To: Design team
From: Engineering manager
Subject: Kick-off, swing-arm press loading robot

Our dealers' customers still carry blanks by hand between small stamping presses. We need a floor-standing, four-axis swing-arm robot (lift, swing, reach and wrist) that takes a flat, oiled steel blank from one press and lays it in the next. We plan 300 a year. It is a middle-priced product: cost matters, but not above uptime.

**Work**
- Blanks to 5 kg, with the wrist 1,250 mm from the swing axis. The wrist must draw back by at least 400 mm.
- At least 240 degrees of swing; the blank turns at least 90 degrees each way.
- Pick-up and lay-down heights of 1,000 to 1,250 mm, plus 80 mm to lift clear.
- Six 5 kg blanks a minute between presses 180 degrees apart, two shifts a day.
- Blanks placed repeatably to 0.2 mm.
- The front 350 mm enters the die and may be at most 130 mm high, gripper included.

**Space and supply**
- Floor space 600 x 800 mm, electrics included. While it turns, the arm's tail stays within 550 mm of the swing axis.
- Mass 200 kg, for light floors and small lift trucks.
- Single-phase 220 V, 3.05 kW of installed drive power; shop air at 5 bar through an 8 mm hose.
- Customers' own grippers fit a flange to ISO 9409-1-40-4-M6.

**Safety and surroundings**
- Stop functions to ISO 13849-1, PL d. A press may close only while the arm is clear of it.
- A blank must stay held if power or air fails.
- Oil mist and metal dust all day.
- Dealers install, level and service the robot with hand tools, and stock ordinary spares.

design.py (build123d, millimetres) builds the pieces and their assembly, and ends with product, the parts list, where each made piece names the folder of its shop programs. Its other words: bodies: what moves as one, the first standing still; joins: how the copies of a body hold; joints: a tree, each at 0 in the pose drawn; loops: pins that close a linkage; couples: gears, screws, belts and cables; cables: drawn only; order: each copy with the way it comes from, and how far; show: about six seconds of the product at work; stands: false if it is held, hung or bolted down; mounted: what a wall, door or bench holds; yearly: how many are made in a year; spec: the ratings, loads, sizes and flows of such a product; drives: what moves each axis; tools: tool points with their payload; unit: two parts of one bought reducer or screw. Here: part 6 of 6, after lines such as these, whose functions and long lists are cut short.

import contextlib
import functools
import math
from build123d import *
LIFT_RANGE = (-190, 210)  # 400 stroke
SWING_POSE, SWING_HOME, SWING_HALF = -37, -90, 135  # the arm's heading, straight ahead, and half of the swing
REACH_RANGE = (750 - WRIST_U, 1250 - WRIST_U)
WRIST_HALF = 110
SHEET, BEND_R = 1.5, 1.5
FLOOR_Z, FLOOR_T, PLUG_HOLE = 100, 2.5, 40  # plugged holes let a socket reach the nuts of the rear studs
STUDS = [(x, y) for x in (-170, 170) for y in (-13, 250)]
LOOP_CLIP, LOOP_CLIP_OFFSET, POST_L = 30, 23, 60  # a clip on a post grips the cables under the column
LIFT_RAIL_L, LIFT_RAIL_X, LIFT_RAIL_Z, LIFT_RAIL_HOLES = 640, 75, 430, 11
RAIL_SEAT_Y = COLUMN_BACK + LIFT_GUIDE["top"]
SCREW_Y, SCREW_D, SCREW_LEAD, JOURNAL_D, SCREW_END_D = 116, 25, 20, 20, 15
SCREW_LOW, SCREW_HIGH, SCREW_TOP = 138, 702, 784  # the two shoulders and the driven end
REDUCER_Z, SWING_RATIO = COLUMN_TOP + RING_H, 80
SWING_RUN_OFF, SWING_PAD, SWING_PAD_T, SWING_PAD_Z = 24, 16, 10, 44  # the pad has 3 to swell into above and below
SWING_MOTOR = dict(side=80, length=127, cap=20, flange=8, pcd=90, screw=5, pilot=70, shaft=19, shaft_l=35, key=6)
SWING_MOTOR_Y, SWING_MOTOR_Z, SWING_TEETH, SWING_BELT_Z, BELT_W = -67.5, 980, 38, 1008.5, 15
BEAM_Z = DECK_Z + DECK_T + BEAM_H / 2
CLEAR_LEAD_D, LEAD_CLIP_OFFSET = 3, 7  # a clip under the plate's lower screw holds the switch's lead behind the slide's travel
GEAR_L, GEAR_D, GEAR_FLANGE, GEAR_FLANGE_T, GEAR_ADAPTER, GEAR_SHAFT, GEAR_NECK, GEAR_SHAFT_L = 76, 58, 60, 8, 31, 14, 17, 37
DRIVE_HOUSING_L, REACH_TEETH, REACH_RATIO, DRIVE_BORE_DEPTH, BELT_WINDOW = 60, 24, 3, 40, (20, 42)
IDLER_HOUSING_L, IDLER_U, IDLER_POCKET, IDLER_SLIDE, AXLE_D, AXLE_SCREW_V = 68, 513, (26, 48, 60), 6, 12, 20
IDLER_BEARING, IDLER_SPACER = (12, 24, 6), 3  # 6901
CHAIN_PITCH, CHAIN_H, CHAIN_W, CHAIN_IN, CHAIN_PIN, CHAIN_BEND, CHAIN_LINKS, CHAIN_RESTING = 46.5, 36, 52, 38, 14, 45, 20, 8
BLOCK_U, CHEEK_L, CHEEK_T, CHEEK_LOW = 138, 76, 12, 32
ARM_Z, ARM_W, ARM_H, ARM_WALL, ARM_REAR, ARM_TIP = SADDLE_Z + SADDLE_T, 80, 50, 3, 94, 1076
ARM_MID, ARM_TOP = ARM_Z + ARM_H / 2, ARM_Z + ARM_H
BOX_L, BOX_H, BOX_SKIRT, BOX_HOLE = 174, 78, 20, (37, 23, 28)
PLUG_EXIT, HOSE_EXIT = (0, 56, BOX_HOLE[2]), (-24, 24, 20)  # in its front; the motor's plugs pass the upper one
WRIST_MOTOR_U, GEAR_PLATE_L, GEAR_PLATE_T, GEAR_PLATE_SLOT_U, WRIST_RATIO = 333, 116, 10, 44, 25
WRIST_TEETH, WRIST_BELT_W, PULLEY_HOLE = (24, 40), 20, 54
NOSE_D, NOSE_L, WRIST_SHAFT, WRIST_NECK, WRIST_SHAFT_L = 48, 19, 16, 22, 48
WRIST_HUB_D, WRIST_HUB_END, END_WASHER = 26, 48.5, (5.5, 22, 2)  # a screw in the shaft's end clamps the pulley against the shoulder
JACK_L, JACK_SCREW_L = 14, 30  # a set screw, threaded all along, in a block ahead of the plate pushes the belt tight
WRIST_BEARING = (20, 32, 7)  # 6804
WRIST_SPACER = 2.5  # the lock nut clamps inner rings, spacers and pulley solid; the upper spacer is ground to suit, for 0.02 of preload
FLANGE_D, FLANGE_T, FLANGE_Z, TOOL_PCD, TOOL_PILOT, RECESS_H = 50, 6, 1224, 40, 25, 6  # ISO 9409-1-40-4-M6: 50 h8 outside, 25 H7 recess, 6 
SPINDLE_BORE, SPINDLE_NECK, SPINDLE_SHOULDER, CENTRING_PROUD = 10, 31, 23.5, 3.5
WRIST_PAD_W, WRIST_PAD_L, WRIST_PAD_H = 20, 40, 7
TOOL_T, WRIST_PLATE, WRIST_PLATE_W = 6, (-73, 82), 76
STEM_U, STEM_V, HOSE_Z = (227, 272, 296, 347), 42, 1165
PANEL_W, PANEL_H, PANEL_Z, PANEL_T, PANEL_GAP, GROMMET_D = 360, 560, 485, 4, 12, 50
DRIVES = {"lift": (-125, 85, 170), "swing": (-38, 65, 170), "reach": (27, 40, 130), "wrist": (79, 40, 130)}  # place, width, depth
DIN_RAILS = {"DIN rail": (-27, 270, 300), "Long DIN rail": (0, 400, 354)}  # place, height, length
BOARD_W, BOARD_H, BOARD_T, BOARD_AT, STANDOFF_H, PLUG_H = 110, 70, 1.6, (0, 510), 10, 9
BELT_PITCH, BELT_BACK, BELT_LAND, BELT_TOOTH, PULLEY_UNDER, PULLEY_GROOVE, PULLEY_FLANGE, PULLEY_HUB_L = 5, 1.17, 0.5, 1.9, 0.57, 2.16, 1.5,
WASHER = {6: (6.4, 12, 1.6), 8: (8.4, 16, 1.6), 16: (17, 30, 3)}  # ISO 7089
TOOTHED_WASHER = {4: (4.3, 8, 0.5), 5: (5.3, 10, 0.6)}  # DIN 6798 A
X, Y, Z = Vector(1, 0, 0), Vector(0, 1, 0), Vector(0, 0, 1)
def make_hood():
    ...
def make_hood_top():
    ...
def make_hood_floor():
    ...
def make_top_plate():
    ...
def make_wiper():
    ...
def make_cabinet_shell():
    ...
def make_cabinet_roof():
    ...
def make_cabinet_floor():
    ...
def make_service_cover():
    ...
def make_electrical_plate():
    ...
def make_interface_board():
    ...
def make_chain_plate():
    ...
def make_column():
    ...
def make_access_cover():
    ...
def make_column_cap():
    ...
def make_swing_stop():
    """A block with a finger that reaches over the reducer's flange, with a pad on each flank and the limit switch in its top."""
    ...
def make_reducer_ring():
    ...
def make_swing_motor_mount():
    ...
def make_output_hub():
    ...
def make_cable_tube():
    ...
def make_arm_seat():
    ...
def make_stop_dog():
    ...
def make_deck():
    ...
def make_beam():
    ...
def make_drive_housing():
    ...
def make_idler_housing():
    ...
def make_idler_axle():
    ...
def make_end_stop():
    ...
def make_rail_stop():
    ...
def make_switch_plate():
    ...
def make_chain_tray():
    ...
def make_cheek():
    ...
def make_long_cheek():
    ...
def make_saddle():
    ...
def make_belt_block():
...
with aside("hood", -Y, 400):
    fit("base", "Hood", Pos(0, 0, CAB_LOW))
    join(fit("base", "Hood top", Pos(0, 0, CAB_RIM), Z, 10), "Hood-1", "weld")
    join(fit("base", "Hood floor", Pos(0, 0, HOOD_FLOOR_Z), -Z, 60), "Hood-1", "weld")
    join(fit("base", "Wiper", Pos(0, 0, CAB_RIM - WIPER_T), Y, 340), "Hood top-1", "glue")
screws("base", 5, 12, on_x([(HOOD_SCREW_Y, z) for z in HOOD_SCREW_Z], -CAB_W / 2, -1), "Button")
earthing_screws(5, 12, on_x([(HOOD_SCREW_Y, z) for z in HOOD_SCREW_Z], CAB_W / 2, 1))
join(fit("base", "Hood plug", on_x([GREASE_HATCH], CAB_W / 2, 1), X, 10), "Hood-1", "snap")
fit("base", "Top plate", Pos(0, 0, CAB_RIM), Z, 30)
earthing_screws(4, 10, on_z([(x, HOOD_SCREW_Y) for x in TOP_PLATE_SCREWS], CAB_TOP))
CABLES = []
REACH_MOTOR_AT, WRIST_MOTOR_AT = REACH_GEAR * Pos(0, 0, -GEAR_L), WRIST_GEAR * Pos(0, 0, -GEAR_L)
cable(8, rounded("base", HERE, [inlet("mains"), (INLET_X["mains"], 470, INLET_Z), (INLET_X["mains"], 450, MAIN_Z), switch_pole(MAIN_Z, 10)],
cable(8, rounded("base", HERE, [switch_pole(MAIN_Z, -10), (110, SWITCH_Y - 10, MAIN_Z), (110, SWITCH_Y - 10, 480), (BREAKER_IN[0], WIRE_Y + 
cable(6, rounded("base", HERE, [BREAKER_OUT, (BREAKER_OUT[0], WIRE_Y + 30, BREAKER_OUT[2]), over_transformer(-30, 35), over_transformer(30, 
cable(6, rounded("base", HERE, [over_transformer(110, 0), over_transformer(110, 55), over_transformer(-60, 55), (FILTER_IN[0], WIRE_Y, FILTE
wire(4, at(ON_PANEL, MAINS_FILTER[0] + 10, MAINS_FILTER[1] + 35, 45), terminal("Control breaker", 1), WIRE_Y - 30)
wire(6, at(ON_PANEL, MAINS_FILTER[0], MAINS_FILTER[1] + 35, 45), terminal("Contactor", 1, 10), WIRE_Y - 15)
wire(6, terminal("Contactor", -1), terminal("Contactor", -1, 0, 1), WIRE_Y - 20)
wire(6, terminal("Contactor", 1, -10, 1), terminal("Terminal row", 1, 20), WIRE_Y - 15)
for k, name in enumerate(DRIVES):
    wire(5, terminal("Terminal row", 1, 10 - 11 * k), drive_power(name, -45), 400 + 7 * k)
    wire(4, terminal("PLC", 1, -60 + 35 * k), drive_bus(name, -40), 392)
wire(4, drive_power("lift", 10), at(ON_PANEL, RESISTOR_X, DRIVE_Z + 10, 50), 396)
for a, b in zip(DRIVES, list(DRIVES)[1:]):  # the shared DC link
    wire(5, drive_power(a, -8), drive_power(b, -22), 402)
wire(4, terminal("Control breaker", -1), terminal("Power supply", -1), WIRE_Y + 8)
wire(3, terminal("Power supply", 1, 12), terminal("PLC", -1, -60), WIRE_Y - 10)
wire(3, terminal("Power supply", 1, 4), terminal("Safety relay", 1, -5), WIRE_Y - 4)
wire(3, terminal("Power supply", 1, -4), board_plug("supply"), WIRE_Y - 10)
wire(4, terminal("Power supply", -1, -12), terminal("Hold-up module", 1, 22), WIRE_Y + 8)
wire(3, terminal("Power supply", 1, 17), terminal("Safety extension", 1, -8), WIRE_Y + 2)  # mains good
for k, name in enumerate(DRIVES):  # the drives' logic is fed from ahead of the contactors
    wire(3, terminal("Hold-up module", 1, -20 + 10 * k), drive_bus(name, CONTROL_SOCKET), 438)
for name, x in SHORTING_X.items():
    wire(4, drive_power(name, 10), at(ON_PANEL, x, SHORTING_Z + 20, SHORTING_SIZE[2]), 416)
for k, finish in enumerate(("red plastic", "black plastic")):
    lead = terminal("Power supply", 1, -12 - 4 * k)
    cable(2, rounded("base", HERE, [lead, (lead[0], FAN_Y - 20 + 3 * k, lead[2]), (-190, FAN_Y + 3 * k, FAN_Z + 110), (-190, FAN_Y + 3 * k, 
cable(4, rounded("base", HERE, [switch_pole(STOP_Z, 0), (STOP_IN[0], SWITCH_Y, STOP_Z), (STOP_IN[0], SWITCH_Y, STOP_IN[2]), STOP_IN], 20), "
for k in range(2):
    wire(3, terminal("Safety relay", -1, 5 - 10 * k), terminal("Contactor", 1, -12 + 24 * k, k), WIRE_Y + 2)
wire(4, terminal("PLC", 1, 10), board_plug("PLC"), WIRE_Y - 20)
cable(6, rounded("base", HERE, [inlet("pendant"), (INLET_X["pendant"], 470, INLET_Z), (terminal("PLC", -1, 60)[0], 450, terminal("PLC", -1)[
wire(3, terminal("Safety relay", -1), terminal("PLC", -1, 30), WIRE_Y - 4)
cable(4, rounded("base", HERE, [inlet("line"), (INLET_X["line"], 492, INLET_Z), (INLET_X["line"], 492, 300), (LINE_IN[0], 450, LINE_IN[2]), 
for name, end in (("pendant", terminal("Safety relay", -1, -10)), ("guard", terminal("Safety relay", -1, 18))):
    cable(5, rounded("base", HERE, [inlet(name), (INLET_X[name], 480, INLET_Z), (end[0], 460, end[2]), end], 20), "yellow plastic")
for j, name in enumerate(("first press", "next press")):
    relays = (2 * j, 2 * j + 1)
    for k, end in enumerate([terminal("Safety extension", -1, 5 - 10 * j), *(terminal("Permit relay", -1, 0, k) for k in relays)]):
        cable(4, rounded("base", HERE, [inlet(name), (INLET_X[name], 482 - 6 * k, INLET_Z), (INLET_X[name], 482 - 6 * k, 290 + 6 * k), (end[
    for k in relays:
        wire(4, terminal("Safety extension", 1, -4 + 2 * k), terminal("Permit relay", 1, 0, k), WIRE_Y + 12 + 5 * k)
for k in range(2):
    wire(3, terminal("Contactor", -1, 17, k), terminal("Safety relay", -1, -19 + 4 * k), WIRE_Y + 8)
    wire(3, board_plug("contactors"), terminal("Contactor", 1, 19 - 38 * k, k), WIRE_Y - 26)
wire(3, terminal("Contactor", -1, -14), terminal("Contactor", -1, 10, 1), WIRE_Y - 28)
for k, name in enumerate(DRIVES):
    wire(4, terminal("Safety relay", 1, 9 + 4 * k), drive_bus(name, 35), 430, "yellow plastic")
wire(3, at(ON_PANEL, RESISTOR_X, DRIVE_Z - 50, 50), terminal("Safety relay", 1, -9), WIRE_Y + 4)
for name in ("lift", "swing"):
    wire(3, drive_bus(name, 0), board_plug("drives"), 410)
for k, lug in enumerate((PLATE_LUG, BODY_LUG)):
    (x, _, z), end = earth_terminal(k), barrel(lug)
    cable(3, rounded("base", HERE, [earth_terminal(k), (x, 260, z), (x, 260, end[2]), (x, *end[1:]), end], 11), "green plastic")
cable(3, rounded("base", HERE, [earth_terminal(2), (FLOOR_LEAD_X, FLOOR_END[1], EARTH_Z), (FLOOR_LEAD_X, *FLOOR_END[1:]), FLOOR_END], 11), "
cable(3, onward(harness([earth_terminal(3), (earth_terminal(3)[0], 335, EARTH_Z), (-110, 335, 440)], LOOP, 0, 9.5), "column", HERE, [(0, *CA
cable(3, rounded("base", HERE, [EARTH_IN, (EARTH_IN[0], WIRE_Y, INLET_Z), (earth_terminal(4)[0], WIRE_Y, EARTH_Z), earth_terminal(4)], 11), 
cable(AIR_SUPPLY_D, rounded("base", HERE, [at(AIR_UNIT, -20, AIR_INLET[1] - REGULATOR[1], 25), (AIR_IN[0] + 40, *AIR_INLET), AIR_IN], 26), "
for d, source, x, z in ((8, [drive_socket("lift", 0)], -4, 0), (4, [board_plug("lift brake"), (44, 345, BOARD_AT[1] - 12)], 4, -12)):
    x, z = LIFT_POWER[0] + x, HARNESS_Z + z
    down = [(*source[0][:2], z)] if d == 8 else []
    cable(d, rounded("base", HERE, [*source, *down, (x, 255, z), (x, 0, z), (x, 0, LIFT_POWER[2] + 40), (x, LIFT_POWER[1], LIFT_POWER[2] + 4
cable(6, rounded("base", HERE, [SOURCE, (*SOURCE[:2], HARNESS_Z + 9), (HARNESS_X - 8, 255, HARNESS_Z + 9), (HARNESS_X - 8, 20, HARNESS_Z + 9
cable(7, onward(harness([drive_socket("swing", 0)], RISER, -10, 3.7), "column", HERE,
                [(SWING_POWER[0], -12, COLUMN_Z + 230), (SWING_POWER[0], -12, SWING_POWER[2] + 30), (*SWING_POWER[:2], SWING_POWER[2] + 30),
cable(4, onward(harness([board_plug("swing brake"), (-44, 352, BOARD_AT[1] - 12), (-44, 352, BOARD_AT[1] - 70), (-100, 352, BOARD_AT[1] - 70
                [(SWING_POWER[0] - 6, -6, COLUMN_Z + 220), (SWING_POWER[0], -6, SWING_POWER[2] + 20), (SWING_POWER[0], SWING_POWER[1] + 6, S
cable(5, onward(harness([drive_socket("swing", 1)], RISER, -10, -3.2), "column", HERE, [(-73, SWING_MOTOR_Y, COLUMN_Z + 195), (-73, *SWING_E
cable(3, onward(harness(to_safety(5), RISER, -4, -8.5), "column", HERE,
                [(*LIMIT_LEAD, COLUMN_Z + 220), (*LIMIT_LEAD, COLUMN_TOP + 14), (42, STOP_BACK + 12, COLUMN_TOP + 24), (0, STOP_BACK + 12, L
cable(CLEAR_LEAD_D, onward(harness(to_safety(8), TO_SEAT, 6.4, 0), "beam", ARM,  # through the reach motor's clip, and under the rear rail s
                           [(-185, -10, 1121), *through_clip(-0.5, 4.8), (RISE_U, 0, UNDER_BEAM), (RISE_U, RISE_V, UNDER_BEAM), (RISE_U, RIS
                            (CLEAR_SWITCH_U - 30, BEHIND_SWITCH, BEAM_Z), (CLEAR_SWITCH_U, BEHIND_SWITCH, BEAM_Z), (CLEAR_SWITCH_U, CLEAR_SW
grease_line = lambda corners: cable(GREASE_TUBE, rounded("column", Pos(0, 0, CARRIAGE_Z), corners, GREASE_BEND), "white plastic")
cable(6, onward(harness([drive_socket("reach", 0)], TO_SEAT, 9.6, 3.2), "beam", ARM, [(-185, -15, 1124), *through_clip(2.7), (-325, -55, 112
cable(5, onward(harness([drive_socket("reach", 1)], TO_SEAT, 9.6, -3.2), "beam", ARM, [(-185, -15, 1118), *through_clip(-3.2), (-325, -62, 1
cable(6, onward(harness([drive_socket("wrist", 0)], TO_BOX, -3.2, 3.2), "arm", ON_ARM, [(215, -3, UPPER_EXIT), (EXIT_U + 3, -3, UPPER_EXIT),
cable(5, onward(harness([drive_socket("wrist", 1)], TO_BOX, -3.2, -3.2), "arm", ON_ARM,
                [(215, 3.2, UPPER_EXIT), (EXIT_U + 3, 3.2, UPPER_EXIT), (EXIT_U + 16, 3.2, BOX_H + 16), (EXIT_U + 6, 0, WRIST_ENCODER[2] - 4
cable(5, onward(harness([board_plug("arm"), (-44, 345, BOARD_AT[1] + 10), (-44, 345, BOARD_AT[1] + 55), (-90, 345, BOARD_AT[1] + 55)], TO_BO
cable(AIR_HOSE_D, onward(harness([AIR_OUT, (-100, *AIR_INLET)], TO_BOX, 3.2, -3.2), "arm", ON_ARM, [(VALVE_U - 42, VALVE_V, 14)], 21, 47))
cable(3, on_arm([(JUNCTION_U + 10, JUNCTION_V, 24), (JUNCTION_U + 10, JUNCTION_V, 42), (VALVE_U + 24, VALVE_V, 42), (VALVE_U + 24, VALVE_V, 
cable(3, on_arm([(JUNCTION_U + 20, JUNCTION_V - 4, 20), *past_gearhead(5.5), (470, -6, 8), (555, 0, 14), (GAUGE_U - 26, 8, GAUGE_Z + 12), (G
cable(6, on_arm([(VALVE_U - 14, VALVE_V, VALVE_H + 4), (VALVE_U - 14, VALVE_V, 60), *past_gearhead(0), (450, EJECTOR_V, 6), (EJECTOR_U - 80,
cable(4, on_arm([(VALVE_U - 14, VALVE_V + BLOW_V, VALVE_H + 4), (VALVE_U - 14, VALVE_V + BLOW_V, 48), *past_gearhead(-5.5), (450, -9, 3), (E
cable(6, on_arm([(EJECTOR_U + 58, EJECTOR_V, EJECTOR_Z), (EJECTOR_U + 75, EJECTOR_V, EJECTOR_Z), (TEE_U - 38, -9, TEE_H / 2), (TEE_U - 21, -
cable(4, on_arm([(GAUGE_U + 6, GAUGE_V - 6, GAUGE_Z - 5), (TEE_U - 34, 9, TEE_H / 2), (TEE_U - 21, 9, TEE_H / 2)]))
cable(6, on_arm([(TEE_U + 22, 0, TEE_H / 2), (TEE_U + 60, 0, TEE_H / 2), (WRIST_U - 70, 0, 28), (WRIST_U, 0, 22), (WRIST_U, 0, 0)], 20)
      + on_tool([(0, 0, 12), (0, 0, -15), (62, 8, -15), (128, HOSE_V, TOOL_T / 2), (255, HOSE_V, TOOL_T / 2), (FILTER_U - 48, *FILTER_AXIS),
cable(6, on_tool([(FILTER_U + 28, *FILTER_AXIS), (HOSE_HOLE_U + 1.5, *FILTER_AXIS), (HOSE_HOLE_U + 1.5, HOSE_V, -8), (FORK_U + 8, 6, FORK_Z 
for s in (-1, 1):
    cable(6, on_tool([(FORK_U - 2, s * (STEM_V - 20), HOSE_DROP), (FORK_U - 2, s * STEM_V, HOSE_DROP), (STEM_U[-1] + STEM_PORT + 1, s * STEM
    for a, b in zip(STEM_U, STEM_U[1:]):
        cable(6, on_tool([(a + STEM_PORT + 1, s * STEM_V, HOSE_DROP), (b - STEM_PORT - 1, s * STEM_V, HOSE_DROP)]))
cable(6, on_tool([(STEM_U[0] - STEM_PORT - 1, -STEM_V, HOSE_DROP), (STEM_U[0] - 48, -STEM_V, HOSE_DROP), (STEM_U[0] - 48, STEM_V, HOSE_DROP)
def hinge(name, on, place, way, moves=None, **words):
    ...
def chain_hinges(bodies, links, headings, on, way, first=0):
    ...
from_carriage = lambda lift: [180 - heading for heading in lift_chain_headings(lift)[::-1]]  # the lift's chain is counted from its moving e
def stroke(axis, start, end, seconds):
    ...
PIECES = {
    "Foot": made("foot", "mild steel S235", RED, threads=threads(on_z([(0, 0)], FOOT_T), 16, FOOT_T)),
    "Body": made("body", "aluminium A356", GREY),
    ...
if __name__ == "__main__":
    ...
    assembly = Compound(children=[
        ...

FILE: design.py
        PLACES["Chain plate"][0] * make_chain_plate(),  # Chain plate-1
        *[place * make_cap_screw(6, 35) for place in PLACES["Cap screw M6x35"]],  # Cap screw M6x35
        *[place * make_clip_post() for place in PLACES["Clip post"]],  # Clip post
        PLACES["Loop clip"][0] * make_clip(LOOP_CLIP, 6, LOOP_CLIP_OFFSET),  # Loop clip-1
        PLACES["Cap screw M6x10"][0] * make_cap_screw(6, 10),  # Cap screw M6x10-1
        *[place * make_ring(*TOOTHED_WASHER[4]) for place in PLACES["Toothed washer M4"]],  # Toothed washer M4
        *[place * make_earth_lug() for place in PLACES["Earth lug"]],  # Earth lug
        *[place * make_button_screw(4, 8) for place in PLACES["Button screw M4x8"]],  # Button screw M4x8
        *[place * make_dowel(16) for place in PLACES["Dowel 6x16"]],  # Dowel 6x16
        PLACES["Column"][0] * make_column(),  # Column-1
        PLACES["Column cap"][0] * make_column_cap(),  # Column cap-1
        PLACES["Reducer ring"][0] * make_reducer_ring(),  # Reducer ring-1
        PLACES["Reducer housing"][0] * make_reducer_housing(),  # Reducer housing-1
        PLACES["Reducer output"][0] * make_reducer_output(),  # Reducer output-1
        PLACES["Reducer input"][0] * make_reducer_input(),  # Reducer input-1
        *[place * make_cap_screw(5, 40) for place in PLACES["Cap screw M5x40"]],  # Cap screw M5x40
        PLACES["Swing stop"][0] * make_swing_stop(),  # Swing stop-1
        *[place * make_pad(SWING_PAD, SWING_PAD, SWING_PAD_T) for place in PLACES["Swing buffer"]],  # Swing buffer
        PLACES["Swing limit switch"][0] * make_limit_switch(),  # Swing limit switch-1
        *[place * make_cap_screw(3, 10) for place in PLACES["Cap screw M3x10"]],  # Cap screw M3x10
        PLACES["Lead bush"][0] * make_lead_bush(),  # Lead bush-1
        *[place * make_cap_screw(10, 60) for place in PLACES["Cap screw M10x60"]],  # Cap screw M10x60
        PLACES["Input pulley"][0] * make_input_pulley(),  # Input pulley-1
        *[place * make_cap_screw(4, 25) for place in PLACES["Cap screw M4x25"]],  # Cap screw M4x25
        PLACES["Swing motor case"][0] * make_motor_case("swing"),  # Swing motor case-1
        PLACES["Swing motor encoder"][0] * make_motor_encoder("swing"),  # Swing motor encoder-1
        PLACES["Swing motor rotor"][0] * make_motor_rotor("swing"),  # Swing motor rotor-1
        PLACES["Swing motor pulley"][0] * make_pulley(SWING_TEETH, BELT_W, SWING_MOTOR["shaft"], SWING_MOTOR["key"], 0.5),  # Swing motor pulley-1
        PLACES["Swing motor mount"][0] * make_swing_motor_mount(),  # Swing motor mount-1
        PLACES["Swing belt"][0] * make_belt(*BELTS["swing"]),  # Swing belt-1
        *[place * make_ring(*WASHER[6]) for place in PLACES["Washer M6"]],  # Washer M6
        *[place * make_cap_screw(6, 55) for place in PLACES["Cap screw M6x55"]],  # Cap screw M6x55
        PLACES["Access cover"][0] * make_access_cover(),  # Access cover-1
        *[place * make_countersunk_screw() for place in PLACES["Countersunk screw M3x8"]],  # Countersunk screw M3x8
        *[place * make_button_screw(3, 6) for place in PLACES["Button screw M3x6"]],  # Button screw M3x6
        PLACES["Output hub"][0] * make_output_hub(),  # Output hub-1
        PLACES["Cable tube"][0] * make_cable_tube(),  # Cable tube-1
        PLACES["Arm seat"][0] * make_arm_seat(),  # Arm seat-1
        PLACES["Stop dog"][0] * make_stop_dog(),  # Stop dog-1
        *[place * make_cap_screw(5, 20) for place in PLACES["Cap screw M5x20"]],  # Cap screw M5x20
        *[place * make_cap_screw(5, 25) for place in PLACES["Cap screw M5x25"]],  # Cap screw M5x25
        PLACES["Cord grip"][0] * make_cord_grip(),  # Cord grip-1
        *[place * make_button_screw(4, 10) for place in PLACES["Button screw M4x10"]],  # Button screw M4x10
        PLACES["Seat grommet"][0] * make_seat_grommet(),  # Seat grommet-1
        PLACES["Beam"][0] * make_beam(),  # Beam-1
        PLACES["Deck"][0] * make_deck(),  # Deck-1
        *[place * make_cap_screw(6, 16) for place in PLACES["Cap screw M6x16"]],  # Cap screw M6x16
        PLACES["Cable clip"][0] * make_clip(CLIP_BORE, 4, CLIP_OFFSET),  # Cable clip-1
        *[place * make_rail("reach") for place in PLACES["Reach rail"]],  # Reach rail
        *[place * make_guide_block("reach") for place in PLACES["Reach block"]],  # Reach block
        PLACES["End stop"][0] * make_end_stop(),  # End stop-1
        *[place * make_cap_screw(5, 30) for place in PLACES["Cap screw M5x30"]],  # Cap screw M5x30
        PLACES["End buffer"][0] * make_buffer(10, 10, 4),  # End buffer-1
        *[place * make_rail_stop() for place in PLACES["Rail stop"]],  # Rail stop
        *[place * make_absorber() for place in PLACES["Shock absorber"]],  # Shock absorber
        *[place * make_nut(20) for place in PLACES["Absorber nut"]],  # Absorber nut
        PLACES["Switch plate"][0] * make_switch_plate(),  # Switch plate-1
        PLACES["Arm-clear switch"][0] * make_clear_switch(),  # Arm-clear switch-1
        PLACES["Lead clip"][0] * make_clip(CLEAR_LEAD_D, 4, LEAD_CLIP_OFFSET),  # Lead clip-1
        *[place * make_nut(12) for place in PLACES["Thin nut M12x1"]],  # Thin nut M12x1
        *[place * make_cap_screw(5, 35) for place in PLACES["Cap screw M5x35"]],  # Cap screw M5x35
        PLACES["Drive housing"][0] * make_drive_housing(),  # Drive housing-1
        *[place * make_cap_screw(4, 60) for place in PLACES["Cap screw M4x60"]],  # Cap screw M4x60
        PLACES["Reach gearhead case"][0] * make_gearhead_case(GEAR_NECK, PILOT_L),  # Reach gearhead case-1
        PLACES["Reach gearhead adapter"][0] * make_gearhead_adapter(),  # Reach gearhead adapter-1
        PLACES["Reach gearhead sun"][0] * make_gearhead_sun(),  # Reach gearhead sun-1
        PLACES["Reach gearhead output"][0] * make_gearhead_output(GEAR_NECK, PILOT_L, GEAR_SHAFT, GEAR_SHAFT_L),  # Reach gearhead output-1
        PLACES["Reach pulley"][0] * make_pulley(REACH_TEETH, BELT_W, GEAR_SHAFT, 5),  # Reach pulley-1
        *[place * make_motor_case("arm") for place in PLACES["400 W motor case"]],  # 400 W motor case
        *[place * make_motor_encoder("arm") for place in PLACES["400 W motor encoder"]],  # 400 W motor encoder
        *[place * make_motor_rotor("arm") for place in PLACES["400 W motor rotor"]],  # 400 W motor rotor

        *[place * make_cap_screw(4, 16) for place in PLACES["Cap screw M4x16"]],  # Cap screw M4x16
        *[place * make_cap_screw(5, 60) for place in PLACES["Cap screw M5x60"]],  # Cap screw M5x60
        PLACES["Idler housing"][0] * make_idler_housing(),  # Idler housing-1
        PLACES["Idler pulley"][0] * make_idler_pulley(),  # Idler pulley-1
        *[place * make_inner_ring(*IDLER_BEARING) for place in PLACES["Idler bearing inner ring"]],  # Idler bearing inner ring
        *[place * make_outer_ring(*IDLER_BEARING) for place in PLACES["Idler bearing outer ring"]],  # Idler bearing outer ring
        PLACES["Idler sleeve"][0] * make_ring(AXLE_D + 0.1, 15, 2 * (IDLER_HALF - IDLER_BEARING[2])),  # Idler sleeve-1
        *[place * make_ring(AXLE_D + 0.1, 15, IDLER_SPACER) for place in PLACES["Idler spacer"]],  # Idler spacer
        PLACES["Idler axle"][0] * make_idler_axle(),  # Idler axle-1
        PLACES["Belt clamp"][0] * make_belt_clamp(),  # Belt clamp-1
        PLACES["Reach belt"][0] * make_belt(*BELTS["reach"]),  # Reach belt-1
        PLACES["Belt block"][0] * make_belt_block(),  # Belt block-1
        PLACES["Cheek"][0] * make_cheek(),  # Cheek-1
        PLACES["Long cheek"][0] * make_long_cheek(),  # Long cheek-1
        PLACES["Upper arm"][0] * make_upper_arm(),  # Upper arm-1
        *[place * make_arm_bar() for place in PLACES["Arm bar"]],  # Arm bar
        *[place * make_button_screw(3, 10) for place in PLACES["Button screw M3x10"]],  # Button screw M3x10
        PLACES["Saddle"][0] * make_saddle(),  # Saddle-1
        *[place * make_wrist_housing() for place in PLACES["Wrist housing"]],  # Wrist housing
        *[place * make_cap_screw(4, 10) for place in PLACES["Cap screw M4x10"]],  # Cap screw M4x10
        PLACES["Spindle pulley"][0] * make_spindle_pulley(),  # Spindle pulley-1
        PLACES["Wrist belt"][0] * make_belt(*BELTS["wrist"]),  # Wrist belt-1
        PLACES["Lower wrist spacer"][0] * make_ring(JOURNAL_D + 0.1, SPINDLE_SHOULDER, WRIST_SPACER),  # Lower wrist spacer-1
        *[place * make_inner_ring(*WRIST_BEARING) for place in PLACES["Wrist bearing inner ring"]],  # Wrist bearing inner ring
        *[place * make_outer_ring(*WRIST_BEARING) for place in PLACES["Wrist bearing outer ring"]],  # Wrist bearing outer ring
        PLACES["Wrist spindle"][0] * make_wrist_spindle(),  # Wrist spindle-1
        PLACES["Spindle key"][0] * make_key(),  # Spindle key-1
        PLACES["Upper wrist spacer"][0] * make_ring(JOURNAL_D + 0.1, SPINDLE_SHOULDER, WRIST_SPACER),  # Upper wrist spacer-1
        PLACES["Spindle shim"][0] * make_ring(JOURNAL_D + 0.1, SPINDLE_SHOULDER, 1),  # Spindle shim-1
        PLACES["Spindle lock nut"][0] * make_lock_nut(28, 5),  # Spindle lock nut-1
        *[place * make_spindle_bush() for place in PLACES["Spindle bush"]],  # Spindle bush
        PLACES["Wrist stop"][0] * make_wrist_stop(),  # Wrist stop-1
        *[place * make_pad(WRIST_PAD_W, WRIST_PAD_L, WRIST_PAD_H) for place in PLACES["Wrist pad"]],  # Wrist pad
        PLACES["Wrist gearhead case"][0] * make_gearhead_case(WRIST_NECK, NOSE_L),  # Wrist gearhead case-1
        PLACES["Wrist gearhead adapter"][0] * make_gearhead_adapter(),  # Wrist gearhead adapter-1
        PLACES["Wrist gearhead sun"][0] * make_gearhead_sun(),  # Wrist gearhead sun-1
        PLACES["Wrist gearhead output"][0] * make_wrist_gearhead_output(),  # Wrist gearhead output-1
        PLACES["Gearhead plate"][0] * make_gearhead_plate(),  # Gearhead plate-1
        *[place * make_cap_screw(5, 12) for place in PLACES["Cap screw M5x12"]],  # Cap screw M5x12
        PLACES["Wrist pulley"][0] * make_wrist_pulley(),  # Wrist pulley-1
        PLACES["Shaft end washer"][0] * make_ring(*END_WASHER),  # Shaft end washer-1
        PLACES["Jack block"][0] * make_jack_block(),  # Jack block-1
        PLACES["Set screw M5x30"][0] * make_set_screw(5, JACK_SCREW_L),  # Set screw M5x30-1
        PLACES["Arm plug"][0] * make_blanking_plug(ARM_WALL),  # Arm plug-1
        PLACES["Tube plug"][0] * make_tube_plug(),  # Tube plug-1
        PLACES["Rear cap"][0] * make_rear_cap(),  # Rear cap-1
        *[place * make_button_screw(4, 12) for place in PLACES["Button screw M4x12"]],  # Button screw M4x12
        PLACES["Vacuum valve"][0] * make_valve(),  # Vacuum valve-1
        PLACES["Junction block"][0] * make_junction(),  # Junction block-1
        PLACES["Ejector"][0] * make_ejector(),  # Ejector-1
        PLACES["Ejector silencer"][0] * make_ejector_silencer(),  # Ejector silencer-1
        *[place * make_cap_screw(3, 25) for place in PLACES["Cap screw M3x25"]],  # Cap screw M3x25
        PLACES["Vacuum switch"][0] * make_vacuum_switch(),  # Vacuum switch-1
        PLACES["Hose tee"][0] * make_tee(),  # Hose tee-1
        PLACES["Cap screw M3x16"][0] * make_cap_screw(3, 16),  # Cap screw M3x16-1
        PLACES["Valve box"][0] * make_valve_box(),  # Valve box-1
        *[place * make_grommet(BOX_HOLE[2], SHEET) for place in PLACES["Box grommet"]],  # Box grommet
        PLACES["Lead grommet"][0] * make_grommet(HOSE_EXIT[2], SHEET),  # Lead grommet-1
        PLACES["Box lid"][0] * make_box_lid(),  # Box lid-1
        PLACES["Chain tray"][0] * make_chain_tray(),  # Chain tray-1
        *[place * make_chain_end(False) for place in PLACES["Chain fixed end"]],  # Chain fixed end
        *[place * make_chain_link() for place in PLACES["Chain link"]],  # Chain link
        *[place * make_chain_pivot() for place in PLACES["Chain pivot"]],  # Chain pivot
        *[place * make_chain_end(True) for place in PLACES["Chain moving end"]],  # Chain moving end
        PLACES["Chain bracket"][0] * make_chain_bracket(),  # Chain bracket-1
        *[place * make_cap_screw(4, 45) for place in PLACES["Cap screw M4x45"]],  # Cap screw M4x45
        PLACES["Cable tie"][0] * make_cable_tie(),  # Cable tie-1
        *[place * make_cap_screw(4, 8) for place in PLACES["Cap screw M4x8"]],  # Cap screw M4x8
        *[place * make_dowel(12) for place in PLACES["Dowel 6x12"]],  # Dowel 6x12
        PLACES["Centring ring"][0] * make_ring(SPINDLE_BORE, TOOL_PILOT, TOOL_T + CENTRING_PROUD),  # Centring ring-1
        PLACES["Wrist plate"][0] * make_wrist_plate(),  # Wrist plate-1
        *[place * make_cap_screw(6, 12) for place in PLACES["Cap screw M6x12"]],  # Cap screw M6x12
        PLACES["Tool plate"][0] * make_tool_plate(),  # Tool plate-1
        PLACES["Snap bush"][0] * make_snap_bush(),  # Snap bush-1
        PLACES["Manifold"][0] * make_manifold(),  # Manifold-1
        PLACES["Manifold fork"][0] * make_manifold_fork(),  # Manifold fork-1
        *[place * make_cap_screw(4, 12) for place in PLACES["Cap screw M4x12"]],  # Cap screw M4x12
        PLACES["Vacuum filter"][0] * make_vacuum_filter(),  # Vacuum filter-1
        PLACES["Hose cleat"][0] * make_hose_cleat(),  # Hose cleat-1
        *[place * make_button_screw(3, 8) for place in PLACES["Button screw M3x8"]],  # Button screw M3x8
        *[place * make_cup_stem() for place in PLACES["Cup stem"]],  # Cup stem
        *[place * make_cup() for place in PLACES["Suction cup"]],  # Suction cup
        *[place * make_nut(10) for place in PLACES["Thin nut M10x1"]],  # Thin nut M10x1
        *[place * make_ring(6.4, 12, PANEL_GAP) for place in PLACES["Plate spacer"]],  # Plate spacer
        PLACES["Electrical plate"][0] * make_electrical_plate(),  # Electrical plate-1
        *[place * make_ring(3, 4.2, STANDOFF_H) for place in PLACES["Standoff M3x10"]],  # Standoff M3x10
        PLACES["Plate grommet"][0] * make_grommet(GROMMET_D, PANEL_T),  # Plate grommet-1
        PLACES["Harness gland"][0] * make_harness_gland(),  # Harness gland-1
        PLACES["Interface board"][0] * make_interface_board(),  # Interface board-1
        PLACES["DIN rail"][0] * make_din_rail(DIN_RAILS["DIN rail"][2]),  # DIN rail-1
        PLACES["Long DIN rail"][0] * make_din_rail(DIN_RAILS["Long DIN rail"][2]),  # Long DIN rail-1
        *[place * make_button_screw(4, 6) for place in PLACES["Button screw M4x6"]],  # Button screw M4x6
        PLACES["Terminal row"][0] * make_module("Terminal row"),  # Terminal row-1
        *[place * make_module("Contactor") for place in PLACES["Contactor"]],  # Contactor
        PLACES["Breaker"][0] * make_module("Breaker"),  # Breaker-1
        PLACES["Control breaker"][0] * make_module("Control breaker"),  # Control breaker-1
        *[place * make_module("Permit relay") for place in PLACES["Permit relay"]],  # Permit relay
        PLACES["Power supply"][0] * make_module("Power supply"),  # Power supply-1
        PLACES["PLC"][0] * make_module("PLC"),  # PLC-1
        PLACES["Safety relay"][0] * make_module("Safety relay"),  # Safety relay-1
        PLACES["Safety extension"][0] * make_module("Safety extension"),  # Safety extension-1
        PLACES["Hold-up module"][0] * make_module("Hold-up module"),  # Hold-up module-1
        PLACES["Lift servo drive"][0] * make_servo_drive(*DRIVES["lift"][1:]),  # Lift servo drive-1
        PLACES["Swing servo drive"][0] * make_servo_drive(*DRIVES["swing"][1:]),  # Swing servo drive-1
        PLACES["Reach servo drive"][0] * make_servo_drive(*DRIVES["reach"][1:]),  # Reach servo drive-1
        PLACES["Wrist servo drive"][0] * make_servo_drive(*DRIVES["wrist"][1:]),  # Wrist servo drive-1
        PLACES["Braking resistor"][0] * make_resistor(),  # Braking resistor-1
        *[place * make_shorting_resistor() for place in PLACES["Dynamic brake resistor"]],  # Dynamic brake resistor
        PLACES["Mains filter"][0] * make_mains_filter(),  # Mains filter-1
        PLACES["Air regulator"][0] * make_regulator(),  # Air regulator-1
        PLACES["Cabinet shell"][0] * make_cabinet_shell(),  # Cabinet shell-1
        *[place * make_clinch_nut() for place in PLACES["Clinch nut M5"]],  # Clinch nut M5
        PLACES["Cabinet floor"][0] * make_cabinet_floor(),  # Cabinet floor-1
        PLACES["Cabinet roof"][0] * make_cabinet_roof(),  # Cabinet roof-1
        *[place * make_nylon_nut() for place in PLACES["Nylon nut M4"]],  # Nylon nut M4
        PLACES["Transformer"][0] * make_transformer(),  # Transformer-1
        *[place * make_button_screw(5, 10) for place in PLACES["Button screw M5x10"]],  # Button screw M5x10
        PLACES["Fan"][0] * make_fan(),  # Fan-1
        PLACES["Fan guard"][0] * make_fan_guard(),  # Fan guard-1
        PLACES["Filter mat"][0] * make_filter_mat(),  # Filter mat-1
        *[place * make_cap_screw(4, 50) for place in PLACES["Cap screw M4x50"]],  # Cap screw M4x50
        PLACES["Air inlet"][0] * make_air_inlet(),  # Air inlet-1
        PLACES["Mains inlet"][0] * make_bulkhead(15, 22),  # Mains inlet-1
        *[place * make_bulkhead(16, 14) for place in PLACES["Signal socket"]],  # Signal socket
        *[place * make_nut(20) for place in PLACES["Bulkhead nut"]],  # Bulkhead nut
        PLACES["Stop button"][0] * make_stop_button(),  # Stop button-1
        PLACES["Main switch"][0] * make_main_switch(),  # Main switch-1
        PLACES["Stop contacts"][0] * make_contact_block(),  # Stop contacts-1
        PLACES["Switch contacts"][0] * make_contact_block(),  # Switch contacts-1
        *[place * make_blanking_plug(FLOOR_T) for place in PLACES["Floor plug"]],  # Floor plug
        PLACES["Service cover"][0] * make_service_cover(),  # Service cover-1
        *[place * make_ring(*TOOTHED_WASHER[5]) for place in PLACES["Toothed washer M5"]],  # Toothed washer M5
        *[place * make_button_screw(5, 8) for place in PLACES["Button screw M5x8"]],  # Button screw M5x8
        PLACES["Hood"][0] * make_hood(),  # Hood-1
        PLACES["Hood top"][0] * make_hood_top(),  # Hood top-1
        PLACES["Hood floor"][0] * make_hood_floor(),  # Hood floor-1
        PLACES["Wiper"][0] * make_wiper(),  # Wiper-1
        PLACES["Hood plug"][0] * make_blanking_plug(SHEET),  # Hood plug-1
        *[place * make_button_screw(5, 12) for place in PLACES["Button screw M5x12"]],  # Button screw M5x12
        PLACES["Top plate"][0] * make_top_plate(),  # Top plate-1
    ])

product = {
    "name": "Four-axis swing-arm press loading robot",
    "yearly": 300,
    "pieces": PIECES,
    "bodies": BODIES,
    "joins": JOINS,
    "joints": [
        {"name": "lift", "type": "slide", "on": "base", "moves": "column", "at": [0, RAIL_SEAT_Y, LIFT_RAIL_Z], "axis": [0, 0, 1], "range": list(LIFT_RANGE)},
        hinge("swing", "column", REDUCER, Z, "beam", range=[SWING_HOME - SWING_HALF - SWING_POSE, SWING_HOME + SWING_HALF - SWING_POSE]),
        {"name": "reach", "type": "slide", "on": "beam", "moves": "arm", "at": at(ARM, BLOCK_U, 0, BEAM_Z), "axis": listed(U), "range": list(REACH_RANGE)},
        hinge("wrist", "arm", TOOL * Pos(0, 0, ARM_MID), Z, "tool", range=[-WRIST_HALF, WRIST_HALF]),
        hinge("lift screw", "base", SCREW * Pos(0, 0, SCREW_HIGH), Z), hinge("lift rotor", "base", LIFT_DRIVE, Z),
        hinge("swing input", "column", REDUCER, Z), hinge("swing rotor", "column", SWING_DRIVE, Z),
        hinge("reach pulley", "beam", REACH_GEAR, V), hinge("reach rotor", "beam", REACH_MOTOR_AT, V), hinge("idler", "beam", IDLER, V),
        hinge("wrist pulley", "arm", WRIST_GEAR, Z), hinge("wrist rotor", "arm", WRIST_MOTOR_AT, Z),
        *chain_hinges(LINK_BODIES, LINKS, HEADINGS, "beam", -V, CHAIN_RESTING),
        *chain_hinges(LIFT_LINK_BODIES[::-1], [LIFT_CHAIN_HEAD, *LIFT_LINKS[::-1]], from_carriage(0), "column", X, 1),
    ],
    "loops": [{"between": [LINK_BODIES[-1], "arm"], "at": at(CHAIN_HEAD, 0, 0, 0), "axis": listed(V)},
              {"between": [LIFT_LINK_BODIES[0], "base"], "at": at(LIFT_LINKS[0], 0, 0, 0), "axis": listed(X)}],
    "couples": [
        {"follows": "lift screw", "drive": "lift", "ratio": -360 / SCREW_LEAD, "between": ["Ball screw-1", "Ball nut-1"], "unit": True},
        {"follows": "lift rotor", "drive": "lift screw", "ratio": 1, "between": ["Lift motor pulley-1", "Screw pulley-1"], "belt": "Lift belt-1"},
        {"follows": "swing input", "drive": "swing", "ratio": -SWING_RATIO, "between": ["Reducer input-1", "Reducer output-1"], "unit": True},
        {"follows": "swing rotor", "drive": "swing input", "ratio": 1, "between": ["Swing motor pulley-1", "Input pulley-1"], "belt": "Swing belt-1"},
        {"follows": "reach pulley", "drive": "reach", "ratio": 360 / (REACH_TEETH * BELT_PITCH), "between": ["Reach pulley-1", "Belt clamp-1"], "belt": "Reach belt-1"},  # the clamp is no wheel: the belt pulls the slide
        {"follows": "idler", "drive": "reach pulley", "ratio": 1, "between": ["Idler pulley-1", "Reach pulley-1"], "belt": "Reach belt-1"},
        {"follows": "reach rotor", "drive": "reach pulley", "ratio": REACH_RATIO, "between": ["Reach gearhead sun-1", "Reach gearhead output-1"], "unit": True},
        {"follows": "wrist pulley", "drive": "wrist", "ratio": WRIST_TEETH[1] / WRIST_TEETH[0], "between": ["Wrist pulley-1", "Spindle pulley-1"], "belt": "Wrist belt-1"},
        {"follows": "wrist rotor", "drive": "wrist pulley", "ratio": WRIST_RATIO, "between": ["Wrist gearhead sun-1", "Wrist gearhead output-1"], "unit": True},
    ],
    "drives": [
        {"joint": "lift", "by": ["Lift motor case-1", "Lift motor rotor-1"], "rated": 1350, "peak": 4000, "speed": 1600, "brake": True},
        {"joint": "swing", "by": ["Swing motor case-1", "Swing motor rotor-1"], "rated": 118, "peak": 304, "speed": 225, "brake": True},
        {"joint": "reach", "by": ["400 W motor case-1", "400 W motor rotor-1"], "rated": 180, "peak": 540, "speed": 2000},
        {"joint": "wrist", "by": ["400 W motor case-2", "400 W motor rotor-2"], "rated": 25, "peak": 28, "speed": 360},  # the drive limits the torque to what the belt's twelve teeth in mesh bear
    ],
    # At -80 kPa eight lips of 21 hold 222 N, and their grooved faces grip oiled sheet with a friction of 0.5. With 5 kg the sideways acceleration stays
    # under 6 m/s2, stops included, which asks 5 x (9.81 + 6 / 0.5) = 109 N, half of that. Every stop, loss of mains too, brings all axes to rest within 0.7 s,
    # and the PLC holds the speed to what that time allows: 100 degrees a second with 5 kg at full reach (4.7 inward, 3.8 braking). Top speed there is for 1.8 kg and the way back.
    "tools": [{"on": "Tool plate-1", "at": at(UNDER_TOOL, sum(STEM_U) / len(STEM_U), 0, HOSE_DROP - 21), "payload_kg": 5}],

    # 220 V, 14 A: mains inlet, main switch, 20 A breaker, 3.5 kVA transformer, filter, two contactors in series, terminals, four servo drives.
    #   Each drive feeds its motor by a power lead and reads it by an encoder lead (5 V, with a battery for the turns): lift 9 A (27 peak, 2.5 mm2), swing 5.5 A (17, 1.5 mm2), reach and wrist 2.8 A (9, 0.75 mm2).
    #   The drives share one DC link, so the lift drive's resistor (3.7 kW peak) brakes all four. The PLC commands each drive by a bus lead.
    #   A drive that has tripped shorts its motor through 3 x 47 ohm. From top speed that brakes the swing with 34 N m, the reach with 70 N, and the wrist with 15 N m of its belt's 28.
    # Earth: inlet, terminals, and a lead each to electrical plate, body, cabinet and lift carriage; beam and arm through their motors' power leads; covers through toothed washers.
    # 24 V, 10 A, from the supply behind the filter and a 6 A breaker, ahead of the contactors: the four drives' logic 1.6 A, by a lead each; PLC 0.6 A; fan 0.3 A;
    #   safety relay with its extension, two switches and the coils of contactors and permit relays 0.9 A; interface board 1.7 A behind its 3 A fuse. The hold-up module keeps these 5.1 A up for 2 s.
    #   So bus, encoders and alarm contacts are alive at switch-on and through every stop.
    #   The board's relays switch the two coils of the valve (0.1 A each) for the PLC, and the brakes of lift (0.8 A) and swing (0.5 A) for their drives; valve and vacuum switch share the lead to the junction block.
    #   The brakes' current passes the third poles of both contactors before it reaches those relays, so a relay that sticks can't keep a brake open.
    # Stop circuit, two channels throughout (category 3, PL d). The safety relay reads the cabinet's button (2 inputs); stop and enabling switch on the pendant's socket (4);
    #   door or light curtain, outer stop and reset on the guard's socket (5); the drives' alarms (4); the resistor's thermal switch (1); and the contactors' mirror contacts (2).
    #   Its extension reads stop and ram-at-top on the socket of each press (8), the arm-clear switch (2), the swing's limit switch (1), mains-good (1) and the permit relays' NC contacts (2).
    #   A stop or loss of mains drops all permit relays at once and has the drives brake, on the energy that they feed back. Each axis brakes at least as hard as its move would at its end,
    #   so none runs past its target: the lift stands within 0.25 s, the reach within 0.3 s, swing and wrist within 0.7 s. Each brake closes at rest.
    #   After 0.9 s the torque is cut and both contactors open (stop category 1). The limit switch opens them at once, which closes the brakes, and the drives stop with their peak torque.
    #   Power returns only on the reset, and only if both contactors' mirror contacts have closed.
    #   Each press has a permit of its own, with one force-guided relay in each channel. They pull in only while both outputs of the arm-clear switch see the slide itself drawn back,
    #   and the PLC agrees from the encoder; if the two differ at any stroke, the robot stops. The arm enters a die only while that press's ram is at the top. The line socket links the PLC to its neighbours'.
    # Air, 5 bar: regulator outside the cabinet, 8 mm hose, reducing inlet, 6 mm hose, valve, ejector; vacuum: tee with the switch, hollow spindle, filter, manifold, eight cups.
    #   The suction valve is normally open and the ejector has a non-return valve, so the blank stays on if power or air fails; the second valve blows it off.
    "cables": CABLES,  # the cores of one circuit are drawn as one cable, without their plugs
    "order": STEPS[0],
    "show": [
        *stroke("reach", 0, 200, 0.4), *stroke("lift", 0, -120, 0.4), *stroke("lift", -120, 100, 0.5), *stroke("reach", 200, -250, 0.9),
        {"move": {"swing": -106, "wrist": 60}, "seconds": 1.6}, *stroke("reach", -250, 200, 0.9), *stroke("lift", 100, -120, 0.5), *stroke("lift", -120, 0, 0.3),
        *stroke("reach", 200, 0, 0.4), {"move": {"swing": 0, "wrist": 0}, "seconds": 0.8},
    ],
    "stands": False,
    "mounted": [f"Foot-{k + 1}" for k in range(len(STUDS))],
    "spec": {"grams": 200000, "volts": 220, "watts": 3050},
}
